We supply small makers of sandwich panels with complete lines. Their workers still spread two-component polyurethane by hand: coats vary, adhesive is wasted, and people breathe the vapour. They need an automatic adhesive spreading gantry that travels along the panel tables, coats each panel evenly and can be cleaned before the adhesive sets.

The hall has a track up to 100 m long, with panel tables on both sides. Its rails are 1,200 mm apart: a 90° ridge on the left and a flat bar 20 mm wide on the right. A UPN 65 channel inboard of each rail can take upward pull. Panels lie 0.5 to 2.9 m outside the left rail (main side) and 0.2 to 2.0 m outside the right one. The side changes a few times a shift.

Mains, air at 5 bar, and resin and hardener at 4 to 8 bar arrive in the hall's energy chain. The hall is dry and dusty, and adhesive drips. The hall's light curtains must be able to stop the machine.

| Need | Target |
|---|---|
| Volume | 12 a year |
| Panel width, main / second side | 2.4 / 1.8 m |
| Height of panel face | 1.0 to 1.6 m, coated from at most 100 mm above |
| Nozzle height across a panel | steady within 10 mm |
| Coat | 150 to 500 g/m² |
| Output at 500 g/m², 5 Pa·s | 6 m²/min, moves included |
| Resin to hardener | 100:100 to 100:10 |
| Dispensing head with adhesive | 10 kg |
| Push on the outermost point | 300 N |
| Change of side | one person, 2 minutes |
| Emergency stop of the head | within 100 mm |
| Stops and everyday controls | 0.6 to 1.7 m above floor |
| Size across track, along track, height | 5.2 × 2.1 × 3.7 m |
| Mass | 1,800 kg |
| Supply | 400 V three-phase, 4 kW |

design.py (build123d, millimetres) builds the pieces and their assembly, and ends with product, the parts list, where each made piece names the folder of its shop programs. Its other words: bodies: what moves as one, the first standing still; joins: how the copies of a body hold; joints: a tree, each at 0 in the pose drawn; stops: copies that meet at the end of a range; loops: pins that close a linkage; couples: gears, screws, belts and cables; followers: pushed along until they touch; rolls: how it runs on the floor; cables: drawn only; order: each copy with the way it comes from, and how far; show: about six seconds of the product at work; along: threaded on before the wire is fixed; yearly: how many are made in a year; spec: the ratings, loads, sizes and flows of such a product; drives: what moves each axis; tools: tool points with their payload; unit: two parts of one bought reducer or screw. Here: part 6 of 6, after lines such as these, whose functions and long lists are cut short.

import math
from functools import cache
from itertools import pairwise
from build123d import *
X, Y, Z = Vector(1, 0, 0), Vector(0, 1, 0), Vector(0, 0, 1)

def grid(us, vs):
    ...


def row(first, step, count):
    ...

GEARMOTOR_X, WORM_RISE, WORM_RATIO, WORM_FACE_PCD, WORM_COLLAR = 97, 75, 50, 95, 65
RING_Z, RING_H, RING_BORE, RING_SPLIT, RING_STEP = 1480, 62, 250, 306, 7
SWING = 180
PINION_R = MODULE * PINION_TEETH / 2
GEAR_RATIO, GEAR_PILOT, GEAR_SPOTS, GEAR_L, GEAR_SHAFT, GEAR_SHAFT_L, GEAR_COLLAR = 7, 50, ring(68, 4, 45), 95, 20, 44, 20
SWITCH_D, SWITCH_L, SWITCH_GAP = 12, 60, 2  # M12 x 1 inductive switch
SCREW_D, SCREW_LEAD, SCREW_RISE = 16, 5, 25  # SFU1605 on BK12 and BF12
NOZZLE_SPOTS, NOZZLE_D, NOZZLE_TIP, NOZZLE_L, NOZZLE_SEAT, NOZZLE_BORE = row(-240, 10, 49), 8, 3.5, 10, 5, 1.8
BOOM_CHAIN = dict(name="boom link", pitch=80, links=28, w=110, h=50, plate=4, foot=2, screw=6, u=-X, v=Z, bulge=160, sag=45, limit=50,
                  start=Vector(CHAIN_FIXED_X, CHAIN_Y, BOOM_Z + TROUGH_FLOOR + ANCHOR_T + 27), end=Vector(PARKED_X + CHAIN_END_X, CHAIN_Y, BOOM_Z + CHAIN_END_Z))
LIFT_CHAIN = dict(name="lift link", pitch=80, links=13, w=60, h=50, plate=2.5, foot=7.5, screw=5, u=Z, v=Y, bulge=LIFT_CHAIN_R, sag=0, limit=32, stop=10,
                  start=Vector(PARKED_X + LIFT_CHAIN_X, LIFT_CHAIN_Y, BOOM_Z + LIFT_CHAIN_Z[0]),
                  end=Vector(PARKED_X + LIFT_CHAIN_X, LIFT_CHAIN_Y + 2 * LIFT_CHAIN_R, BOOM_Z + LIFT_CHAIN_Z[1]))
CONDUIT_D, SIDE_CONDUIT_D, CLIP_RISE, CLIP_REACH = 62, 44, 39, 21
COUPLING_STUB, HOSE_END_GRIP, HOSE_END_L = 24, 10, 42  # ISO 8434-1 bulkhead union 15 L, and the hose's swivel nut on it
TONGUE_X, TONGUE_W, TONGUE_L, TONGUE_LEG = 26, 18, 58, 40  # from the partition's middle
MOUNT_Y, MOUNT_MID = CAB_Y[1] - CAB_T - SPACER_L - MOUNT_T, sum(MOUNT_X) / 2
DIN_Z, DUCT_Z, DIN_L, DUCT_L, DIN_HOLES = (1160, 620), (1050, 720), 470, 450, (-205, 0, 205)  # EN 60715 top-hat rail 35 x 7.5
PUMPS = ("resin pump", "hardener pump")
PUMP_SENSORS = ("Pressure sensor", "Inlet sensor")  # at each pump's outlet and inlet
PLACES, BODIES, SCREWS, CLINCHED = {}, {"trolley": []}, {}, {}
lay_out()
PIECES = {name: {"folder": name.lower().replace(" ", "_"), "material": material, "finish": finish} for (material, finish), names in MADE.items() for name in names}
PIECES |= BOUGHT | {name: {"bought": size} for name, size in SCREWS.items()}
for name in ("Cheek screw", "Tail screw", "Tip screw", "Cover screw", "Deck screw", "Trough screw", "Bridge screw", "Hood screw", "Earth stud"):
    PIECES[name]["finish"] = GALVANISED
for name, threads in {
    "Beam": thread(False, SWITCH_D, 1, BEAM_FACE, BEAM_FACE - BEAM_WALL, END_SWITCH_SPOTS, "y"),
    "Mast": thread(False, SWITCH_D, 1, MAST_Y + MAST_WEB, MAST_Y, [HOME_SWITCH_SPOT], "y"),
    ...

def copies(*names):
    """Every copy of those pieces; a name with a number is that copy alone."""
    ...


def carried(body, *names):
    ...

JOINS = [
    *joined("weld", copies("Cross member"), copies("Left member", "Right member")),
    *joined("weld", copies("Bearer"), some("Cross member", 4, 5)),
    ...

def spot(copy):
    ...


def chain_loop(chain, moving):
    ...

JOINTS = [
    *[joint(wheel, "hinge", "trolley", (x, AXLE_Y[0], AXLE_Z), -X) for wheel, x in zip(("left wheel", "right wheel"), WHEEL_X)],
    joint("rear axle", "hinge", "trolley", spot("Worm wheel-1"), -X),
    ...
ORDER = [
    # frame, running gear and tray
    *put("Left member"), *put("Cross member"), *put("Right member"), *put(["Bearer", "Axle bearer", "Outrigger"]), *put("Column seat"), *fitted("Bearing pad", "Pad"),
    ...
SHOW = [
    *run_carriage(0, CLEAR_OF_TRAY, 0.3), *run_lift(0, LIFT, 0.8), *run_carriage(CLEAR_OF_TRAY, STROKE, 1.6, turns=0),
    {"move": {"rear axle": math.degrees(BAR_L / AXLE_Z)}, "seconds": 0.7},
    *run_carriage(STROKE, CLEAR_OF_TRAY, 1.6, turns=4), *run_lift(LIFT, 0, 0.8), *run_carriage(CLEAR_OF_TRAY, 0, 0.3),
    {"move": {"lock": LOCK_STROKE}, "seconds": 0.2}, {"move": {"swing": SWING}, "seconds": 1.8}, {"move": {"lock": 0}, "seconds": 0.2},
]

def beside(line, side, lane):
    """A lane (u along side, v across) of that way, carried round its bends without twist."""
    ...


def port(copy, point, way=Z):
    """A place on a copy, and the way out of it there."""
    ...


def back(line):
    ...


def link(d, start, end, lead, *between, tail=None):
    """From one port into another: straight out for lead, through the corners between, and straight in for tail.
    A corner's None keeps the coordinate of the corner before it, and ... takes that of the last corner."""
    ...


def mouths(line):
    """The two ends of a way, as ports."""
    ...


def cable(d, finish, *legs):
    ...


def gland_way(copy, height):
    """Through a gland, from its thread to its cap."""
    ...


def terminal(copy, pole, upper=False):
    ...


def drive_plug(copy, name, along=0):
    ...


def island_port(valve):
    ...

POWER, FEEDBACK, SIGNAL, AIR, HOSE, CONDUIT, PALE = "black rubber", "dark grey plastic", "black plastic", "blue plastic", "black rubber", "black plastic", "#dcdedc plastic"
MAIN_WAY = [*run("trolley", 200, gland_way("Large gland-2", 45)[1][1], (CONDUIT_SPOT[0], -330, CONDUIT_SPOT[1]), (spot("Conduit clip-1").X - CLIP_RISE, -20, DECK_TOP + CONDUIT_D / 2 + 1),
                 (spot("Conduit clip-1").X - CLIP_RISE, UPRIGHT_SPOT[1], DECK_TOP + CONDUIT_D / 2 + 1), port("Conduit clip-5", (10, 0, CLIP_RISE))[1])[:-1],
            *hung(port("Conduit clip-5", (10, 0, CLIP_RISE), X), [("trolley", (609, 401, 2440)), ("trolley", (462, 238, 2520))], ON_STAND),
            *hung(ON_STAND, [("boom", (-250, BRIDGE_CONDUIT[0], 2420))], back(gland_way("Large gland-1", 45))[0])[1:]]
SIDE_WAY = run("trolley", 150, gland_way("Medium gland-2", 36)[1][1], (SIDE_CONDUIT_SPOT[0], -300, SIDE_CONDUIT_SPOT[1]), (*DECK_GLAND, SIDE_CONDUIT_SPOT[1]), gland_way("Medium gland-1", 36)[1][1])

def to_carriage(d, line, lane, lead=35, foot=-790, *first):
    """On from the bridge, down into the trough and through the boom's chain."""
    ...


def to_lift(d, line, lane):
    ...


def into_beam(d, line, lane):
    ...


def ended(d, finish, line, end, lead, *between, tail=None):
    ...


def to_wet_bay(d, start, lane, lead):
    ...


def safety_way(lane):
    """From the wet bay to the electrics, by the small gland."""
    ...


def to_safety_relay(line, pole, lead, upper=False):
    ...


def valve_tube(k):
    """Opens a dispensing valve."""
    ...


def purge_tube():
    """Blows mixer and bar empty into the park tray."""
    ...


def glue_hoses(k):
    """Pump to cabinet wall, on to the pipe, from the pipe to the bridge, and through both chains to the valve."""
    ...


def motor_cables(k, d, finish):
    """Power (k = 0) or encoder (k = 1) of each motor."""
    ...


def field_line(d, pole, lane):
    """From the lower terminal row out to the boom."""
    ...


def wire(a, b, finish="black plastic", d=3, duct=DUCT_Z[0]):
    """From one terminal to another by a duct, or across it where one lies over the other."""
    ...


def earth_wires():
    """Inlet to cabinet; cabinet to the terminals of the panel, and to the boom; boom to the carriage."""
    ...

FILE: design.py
def cabinet_wiring():
    switch = [port("Main switch-1", (0, v, 70)) for v in (-22, 0, 22)]
    drives = ["Inverter-1", *copies("Servo drive")]
    control, neutral, aux = "blue plastic", "#8fc4ee plastic", "24 V and torque off"
    return [
        cable(12, POWER, link(12, port("Mains inlet-1", (5, 0, -30), -Z), switch[0], 134, (1030, ..., None), tail=58)),
        *[cable(6, POWER, link(6, switch[k], terminal(f"Circuit breaker-{k}", 1, True), 40, (..., None, ...), tail=150)) for k in (1, 2)],
        *[cable(4, neutral, link(4, port("Main switch-1", (18 * (2 * k - 3), 0, 70)), terminal(f"Circuit breaker-{k}", 3, True), 55, (..., None, ...), tail=150)) for k in (1, 2)],
        *[wire(terminal(a, pole), terminal(b, pole, True), finish, 4) for a, b in pairwise(["Circuit breaker-1", *copies("Contactor")]) for pole, finish in ((1, SIGNAL), (3, neutral))],
        *[wire(terminal("Contactor-2", k % 3), drive_plug(drive, "mains", 15), d=4) for k, drive in enumerate(drives)],
        *[wire(terminal("Contactor-2", 3), drive_plug(drive, "mains"), neutral, 4) for drive in drives[1:]],
        wire(terminal("Circuit breaker-2", 1), terminal("Power supply-1", 0, True)), wire(terminal("Circuit breaker-2", 3), terminal("Power supply-1", 1, True), neutral),
        *[wire(terminal("Power supply-1", 2), drive_plug(drive, aux, 8), control) for drive in drives],
        *[wire(terminal("Safety relay-1", 3), drive_plug(drive, aux, -8), "yellow plastic") for drive in drives],
        wire(terminal("Safety relay-1", 4), terminal("Controller-1", 2, True), control),
        wire(terminal("Power supply-1", 0), terminal("Safety relay-1", 0, True), control), wire(terminal("Power supply-1", 1), terminal("Controller-1", 0, True), control),
        *[wire(terminal("Safety relay-1", k), terminal(f"Contactor-{k}", 4, True), control) for k in (1, 2)],
        *[wire(terminal("Controller-1", 2 * k + 1), drive_plug(drive, "bus"), "green plastic") for k, drive in enumerate(drives)],
        *[cable(4, control, link(4, end, terminal(f"Terminal row-{number}", pole, True), 15, (None, None, DUCT_Z[0]), (None, MOUNT_Y - 40, None), (1112 + 6 * k, None, None), (None, ..., None),
                                 (None, None, DUCT_Z[1]), (..., None, None), tail=42))
          for k, (end, number, pole) in enumerate(((terminal("Controller-1", 11), 1, 16), (terminal("Power supply-1", 3), 2, 4)), 1)],
        cable(4, SIGNAL, link(4, terminal("Terminal row-2", 20), port("Filter fan-1", (-58, 0, -55), -Z), 60, (None, ..., None), tail=30)),
        ended(6, SIGNAL, to_wet_bay(6, terminal("Controller-1", 13), 5, 140), port("Valve island-1", (52, 0, 18), X), 22, (None, None, ...), tail=28),
    ]


def safety_lines():
    """The cabinet's stop buttons, reset, door locks and the light curtains' socket to the safety relay, and the relay to the dump valve.
    The touch panel's line shares their gland on its way to the controller."""
    def from_wet_bay(start, lane, lead, *between):
        way = safety_way(lane)
        return link(4, start, mouths(way)[0], lead, *between, tail=25) + way

    locks = [port(lock, (-TONGUE_X, 35, 0), Y) for lock in copies("Door lock")]
    return [
        to_safety_relay([port("Contact block-1", Z * 48)], 1, 30, True), to_safety_relay([port("Reset contact-1", Z * 48)], 2, 30, True),
        to_safety_relay([locks[1]], 3, 30, True),
        to_safety_relay(from_wet_bay(locks[0], 1, 30, (..., None, None), (None, None, ...)), 4, 30, True),
        to_safety_relay(from_wet_bay(port("Contact block-2", Z * 48), 2, 60, (None, ..., ...)), 5, 30, True),
        to_safety_relay(from_wet_bay(port("Air set-1", (27, 70, 30), Y), 3, 30, (None, ..., None), (None, None, ...)), 5, 30),
        ended(4, SIGNAL, [port("Guard socket-1", -14 * Z, -Z)], terminal("Safety relay-1", 6), 270, (..., None, None), (None, None, ...), tail=45),
        ended(4, SIGNAL, from_wet_bay(port("Touch panel-1", (20, 67, -16), Y), 4, 40, (..., None, None)), terminal("Controller-1", 4, True), 30, (..., None, None), (None, None, ...), tail=45),
    ]


def wet_bay_lines():
    lock = [beside(back(gland_way("Small gland-2", 28)), X, lane) for lane in ((4.5, 0), (-5.5, 0), (-1.5, 5.5), (-1.5, -5.5))]
    inputs = [port("Valve island-1", (x, -40, 18), -Y) for x in row(-42, 12, 8)]
    track = beside([gland_way("Medium gland-1", 36)[0], *back(SIDE_WAY), back(gland_way("Medium gland-2", 36))[1]], X, (0, 10))
    return [
        cable(10, AIR, link(10, port("Hose end-7", Z * HOSE_END_L), port("Air set-1", (52, 0, 30), X), 50, tail=45)),
        cable(10, AIR, link(10, port("Air set-1", (-52, 0, 30), -X), port("Valve island-1", (-52, 0, 18), -X), 50)),
        *[ended(4, SIGNAL, link(4, port(f"Side switch-{k}", -Z * (SWITCH_L + 6), -Z), mouths(lock[1 + k])[0], 20, (None, None, RING_Z + 25), (None, 365, None), (None, None, 1200 + 10 * k),
                                (..., 200, ...), tail=120) + lock[1 + k], inputs[3 + 2 * k], 90 + 10 * k, (None, None, ...), tail=45) for k in (1, 2)],
        ended(6, PALE, link(6, port("Lock cylinder-1", (32, 0, 9), X), mouths(lock[0])[0], 35, (None, -200, 1250), tail=120) + lock[0], island_port(0), 40, (..., None, None), tail=60),
        ended(4, SIGNAL, link(4, port("Lock cylinder-1", (24, 0, 42), X), mouths(lock[1])[0], 16, (None, None, 1240), tail=120) + lock[1], inputs[0], 90, (None, None, ...), tail=45),
        *[cable(4, SIGNAL, link(4, port(f"{sensor}-{pump}", Z * 62), inputs[k], 20, (None, None, ...), tail=30)) for k, (pump, sensor) in enumerate(grid((1, 2), PUMP_SENSORS), 1)],
        ended(4, SIGNAL, link(4, port("Proximity switch-4", -Z * (SWITCH_L + 6), -Z), mouths(track)[0], 160, tail=28) + track, inputs[6], 120, (None, None, ...), tail=40),
    ]


# Supply rails. Mains, air, resin and hardener come along the track in the hall's energy chain, through the tow bracket's glands to the cabinet's back.
#   400 V three-phase with neutral, 16 A: mains inlet, main switch, circuit breaker 1, two contactors in series, all of four poles, to the drives' mains plugs;
#     the inverter takes 2.4 A, each servo drive 230 V from one phase and the neutral. Cabinet, boom and carriage have earth studs, the panel an earth terminal
#     on its rail, and each motor cable an earth core. The doors carry nothing electric.
#   24 V, 10 A: circuit breaker 2, power supply; controller 0.5 A, safety relay and contactor coils 0.6 A, the drives' logic 2 A, brakes 1.2 A, valves and door locks 0.7 A,
#     panel, tower, fan and sensors 1 A. Each of the supply's four outputs has an electronic fuse, set for the thinnest lead of its branch:
#     safety circuit 2 A, controller and field 3 A, the drives' logic and brakes 6 A, fan 1 A.
#   Air, 5 to 6 bar: fifth coupling, air set with dump valve, valve island.
#   Adhesive: the pump station, a module of its own, feeds the second and fourth couplings at 4 to 8 bar; 1 bar is lost from there to the pumps, which stop
#     if an inlet sensor reads under 1 bar. 5 kg/min is 3 l/min of resin, 200 rpm at its pump. At 5 Pa s that takes 44 bar (28 in the hose of bore 12 through the
#     chains, 6 in the wider hoses and the pipe, 10 in the head), or 12 N m. Thicker resin is laid more slowly: 0.35 l/min at 50 Pa s.
#     The hoses are braided PTFE, smooth inside and convoluted outside, for 60 bar; they bear a radius of 40 at rest and 80 in a chain.
#     They bear no twist, so the two that follow the boom's swing hang from swivels on the pipes' ends.
#     Blocked nozzles bring the 55 bar of the relief valves into the spreader's tube: 128 MPa in its walls.
#     Before the pot life runs out the head parks, is rinsed with resin alone and is blown empty through the purge valve.
# Loads, their drivers and their cables
#   Travel motor with brake, and its encoder: inverter; 4G1.5 + 2 x 0.75 and a screened pair cable, through the side conduit and the deck.
#   Carriage motor and lift motor, each with brake and encoder: servo drives 1 and 2; 4G1.5 + 2 x 0.75 for 15 A peak, through the main conduit and the boom's chain.
#   Pump motors and encoders: servo drives 3 and 4, through the partition. All drives hang on the controller's motion bus.
#   End switches, home switch, laser pointer and signal tower: controller inputs and outputs, by terminal row 1 and the main conduit.
#   Touch panel: controller, through the partition; one line for 24 V and data.
#   Two stop buttons, both door locks and the socket for the hall's light curtains: both channels of the safety relay; it starts again only by the reset button.
#     The door locks open only while the contactors are off.
#   Lock cylinder, dispensing valves and purge air: valves 1 to 4 of the island; its inputs take the track switch, the four pressure sensors, the two side switches
#     and the reed switch, which is made only with the pin seated in a socket. Fan: terminal row 2.
CABLES = [
    cable(CONDUIT_D, CONDUIT, MAIN_WAY), cable(SIDE_CONDUIT_D, CONDUIT, SIDE_WAY),
    *glue_hoses(0), *glue_hoses(1), valve_tube(0), valve_tube(1), purge_tube(),
    *motor_cables(0, 9, POWER), *motor_cables(1, 7, FEEDBACK),
    ended(4, SIGNAL, into_beam(4, field_line(4, 14, 8), 2), port("Tower foot-1", (0, 0, 10), -Z), 160, tail=300),
    *[ended(4, SIGNAL, into_beam(4, field_line(4, 16 + k, 9 + k), 3 + k), port(f"Proximity switch-{k + 1}", -Z * (SWITCH_L + 6), -Z), 60, tail=25) for k in (0, 1)],
    ended(4, SIGNAL, to_carriage(4, field_line(4, 18, 11), (33, -8)), port("Proximity switch-3", -Z * (SWITCH_L + 6), -Z), 20, (None, None, ...), (None, ..., None), tail=25),
    ended(4, SIGNAL, to_lift(4, to_carriage(4, field_line(4, 19, 12), (33, 8)), (10, 10)), port("Laser pointer-1", (0, -8, 20), -Y), 90, (..., ..., 2650), tail=110),
    *cabinet_wiring(), *safety_lines(), *wet_bay_lines(), *earth_wires(),
]

product = {
    "name": "Automatic adhesive spreading gantry",
    "yearly": 12,
    "pieces": PIECES,
    "bodies": BODIES,
    "joins": JOINS,
    "joints": JOINTS,
    "stops": [
        {"joint": "swing", "at": 0, "between": ["Upper flange-1", "Damper rod-1"]},
        {"joint": "swing", "at": SWING, "between": ["Upper flange-1", "Damper rod-2"]},
        {"joint": "lock", "at": 0, "between": ["Lock pin-1", "Lock socket-1"]},
        *[{"joint": door, "at": 0, "between": [f"Door tongue-{k}", f"Door lock-{k}"]} for k, door in enumerate(("left door", "right door"), 1)],
        *[{"joint": door, "at": 180, "between": [f"Door leaf-{2 * k}", f"Frame leaf-{2 * k}"]} for k, door in enumerate(("left door", "right door"), 1)],
    ],
    "loops": [chain_loop(BOOM_CHAIN, "carriage"), chain_loop(LIFT_CHAIN, "lift")],
    "followers": [{"joint": f"damper {k}", "between": [f"Damper rod-{k}", "Upper flange-1"], "toward": 1} for k in (1, 2)],
    "couples": [
        {"follows": "travel rotor", "drive": "rear axle", "ratio": WORM_RATIO, "between": ["Worm-1", "Worm wheel-1"], "unit": True},
        {"follows": "pinion", "drive": "carriage", "ratio": math.degrees(1 / PINION_R), "between": ["Pinion-1", "Rack-1"], "unit": True},
        {"follows": "carriage rotor", "drive": "pinion", "ratio": GEAR_RATIO, "between": ["Gearbox input-1", "Gearbox output-1"], "unit": True},
        {"follows": "lift screw", "drive": "lift", "ratio": 360 / SCREW_LEAD, "between": ["Ball screw-1", "Ball nut-1"], "unit": True},
        *[{"follows": f"{pump} rotor", "drive": pump, "ratio": GEAR_RATIO, "between": [f"Gearbox input-{k}", f"Gearbox output-{k}"], "unit": True} for k, pump in enumerate(PUMPS, 2)],
    ],
    "rolls": {"along": Y, "wheels": [[axle, *carried(axle, "Guide wheel", "Wheel")] for axle in ("left wheel", "right wheel", "rear axle")], "driven_by": "rear axle"},
    "drives": [
        {"joint": "rear axle", "by": ["Travel motor-1", "Travel rotor-1"], "rated": 175, "peak": 260, "speed": 168, "brake": True},  # 5.1 N m x 50 x 0.69
        {"joint": "carriage", "by": ["Carriage motor-1", "Carriage rotor-1"], "rated": 480, "peak": 1400, "speed": 1000, "brake": True},  # 2.4 N m x 7 x 0.92 on a radius of 32; the drive's limit is 60 m/min, for the brake's sake
        {"joint": "lift", "by": ["Lift motor-1", "Lift rotor-1"], "rated": 1400, "peak": 4200, "speed": 200, "brake": True},  # 1.27 N m x 0.9 on a lead of 5; the screw whirls above 2,900 rpm
        {"joint": "lock", "by": ["Lock cylinder-1", "Lock rod-1"], "rated": 280, "peak": 280, "speed": 100},  # 5 bar on the rod's side, less the spring
        *[{"joint": pump, "by": [f"Servo motor-{k}", f"Servo rotor-{k}"], "rated": 15, "peak": 45, "speed": 2500} for k, pump in enumerate(PUMPS, 1)],
    ],
    "tools": [{"on": "Spreader tube-1", "at": spot("Nozzle-25") - Z * NOZZLE_L, "payload_kg": 10}],
    "cables": CABLES,
    "order": ORDER,
    "show": SHOW,
    "spec": {
        "grams": 1550000,
        "volts": 400,
        "watts": 4000,
        "loads": [{"joint": "swing", "newton_metres": 1000}],  # 300 N of a hand at the tip, against the stops
        "flows": [{"of": "polyurethane adhesive", "bar": 55, "in": port(valve, (38, 0, 20))[1], "out": port("Nozzle-25", (0, 0, 1 - NOZZLE_L))[1], "bore": 1.5} for valve in copies("Dispense valve")],
    },
}
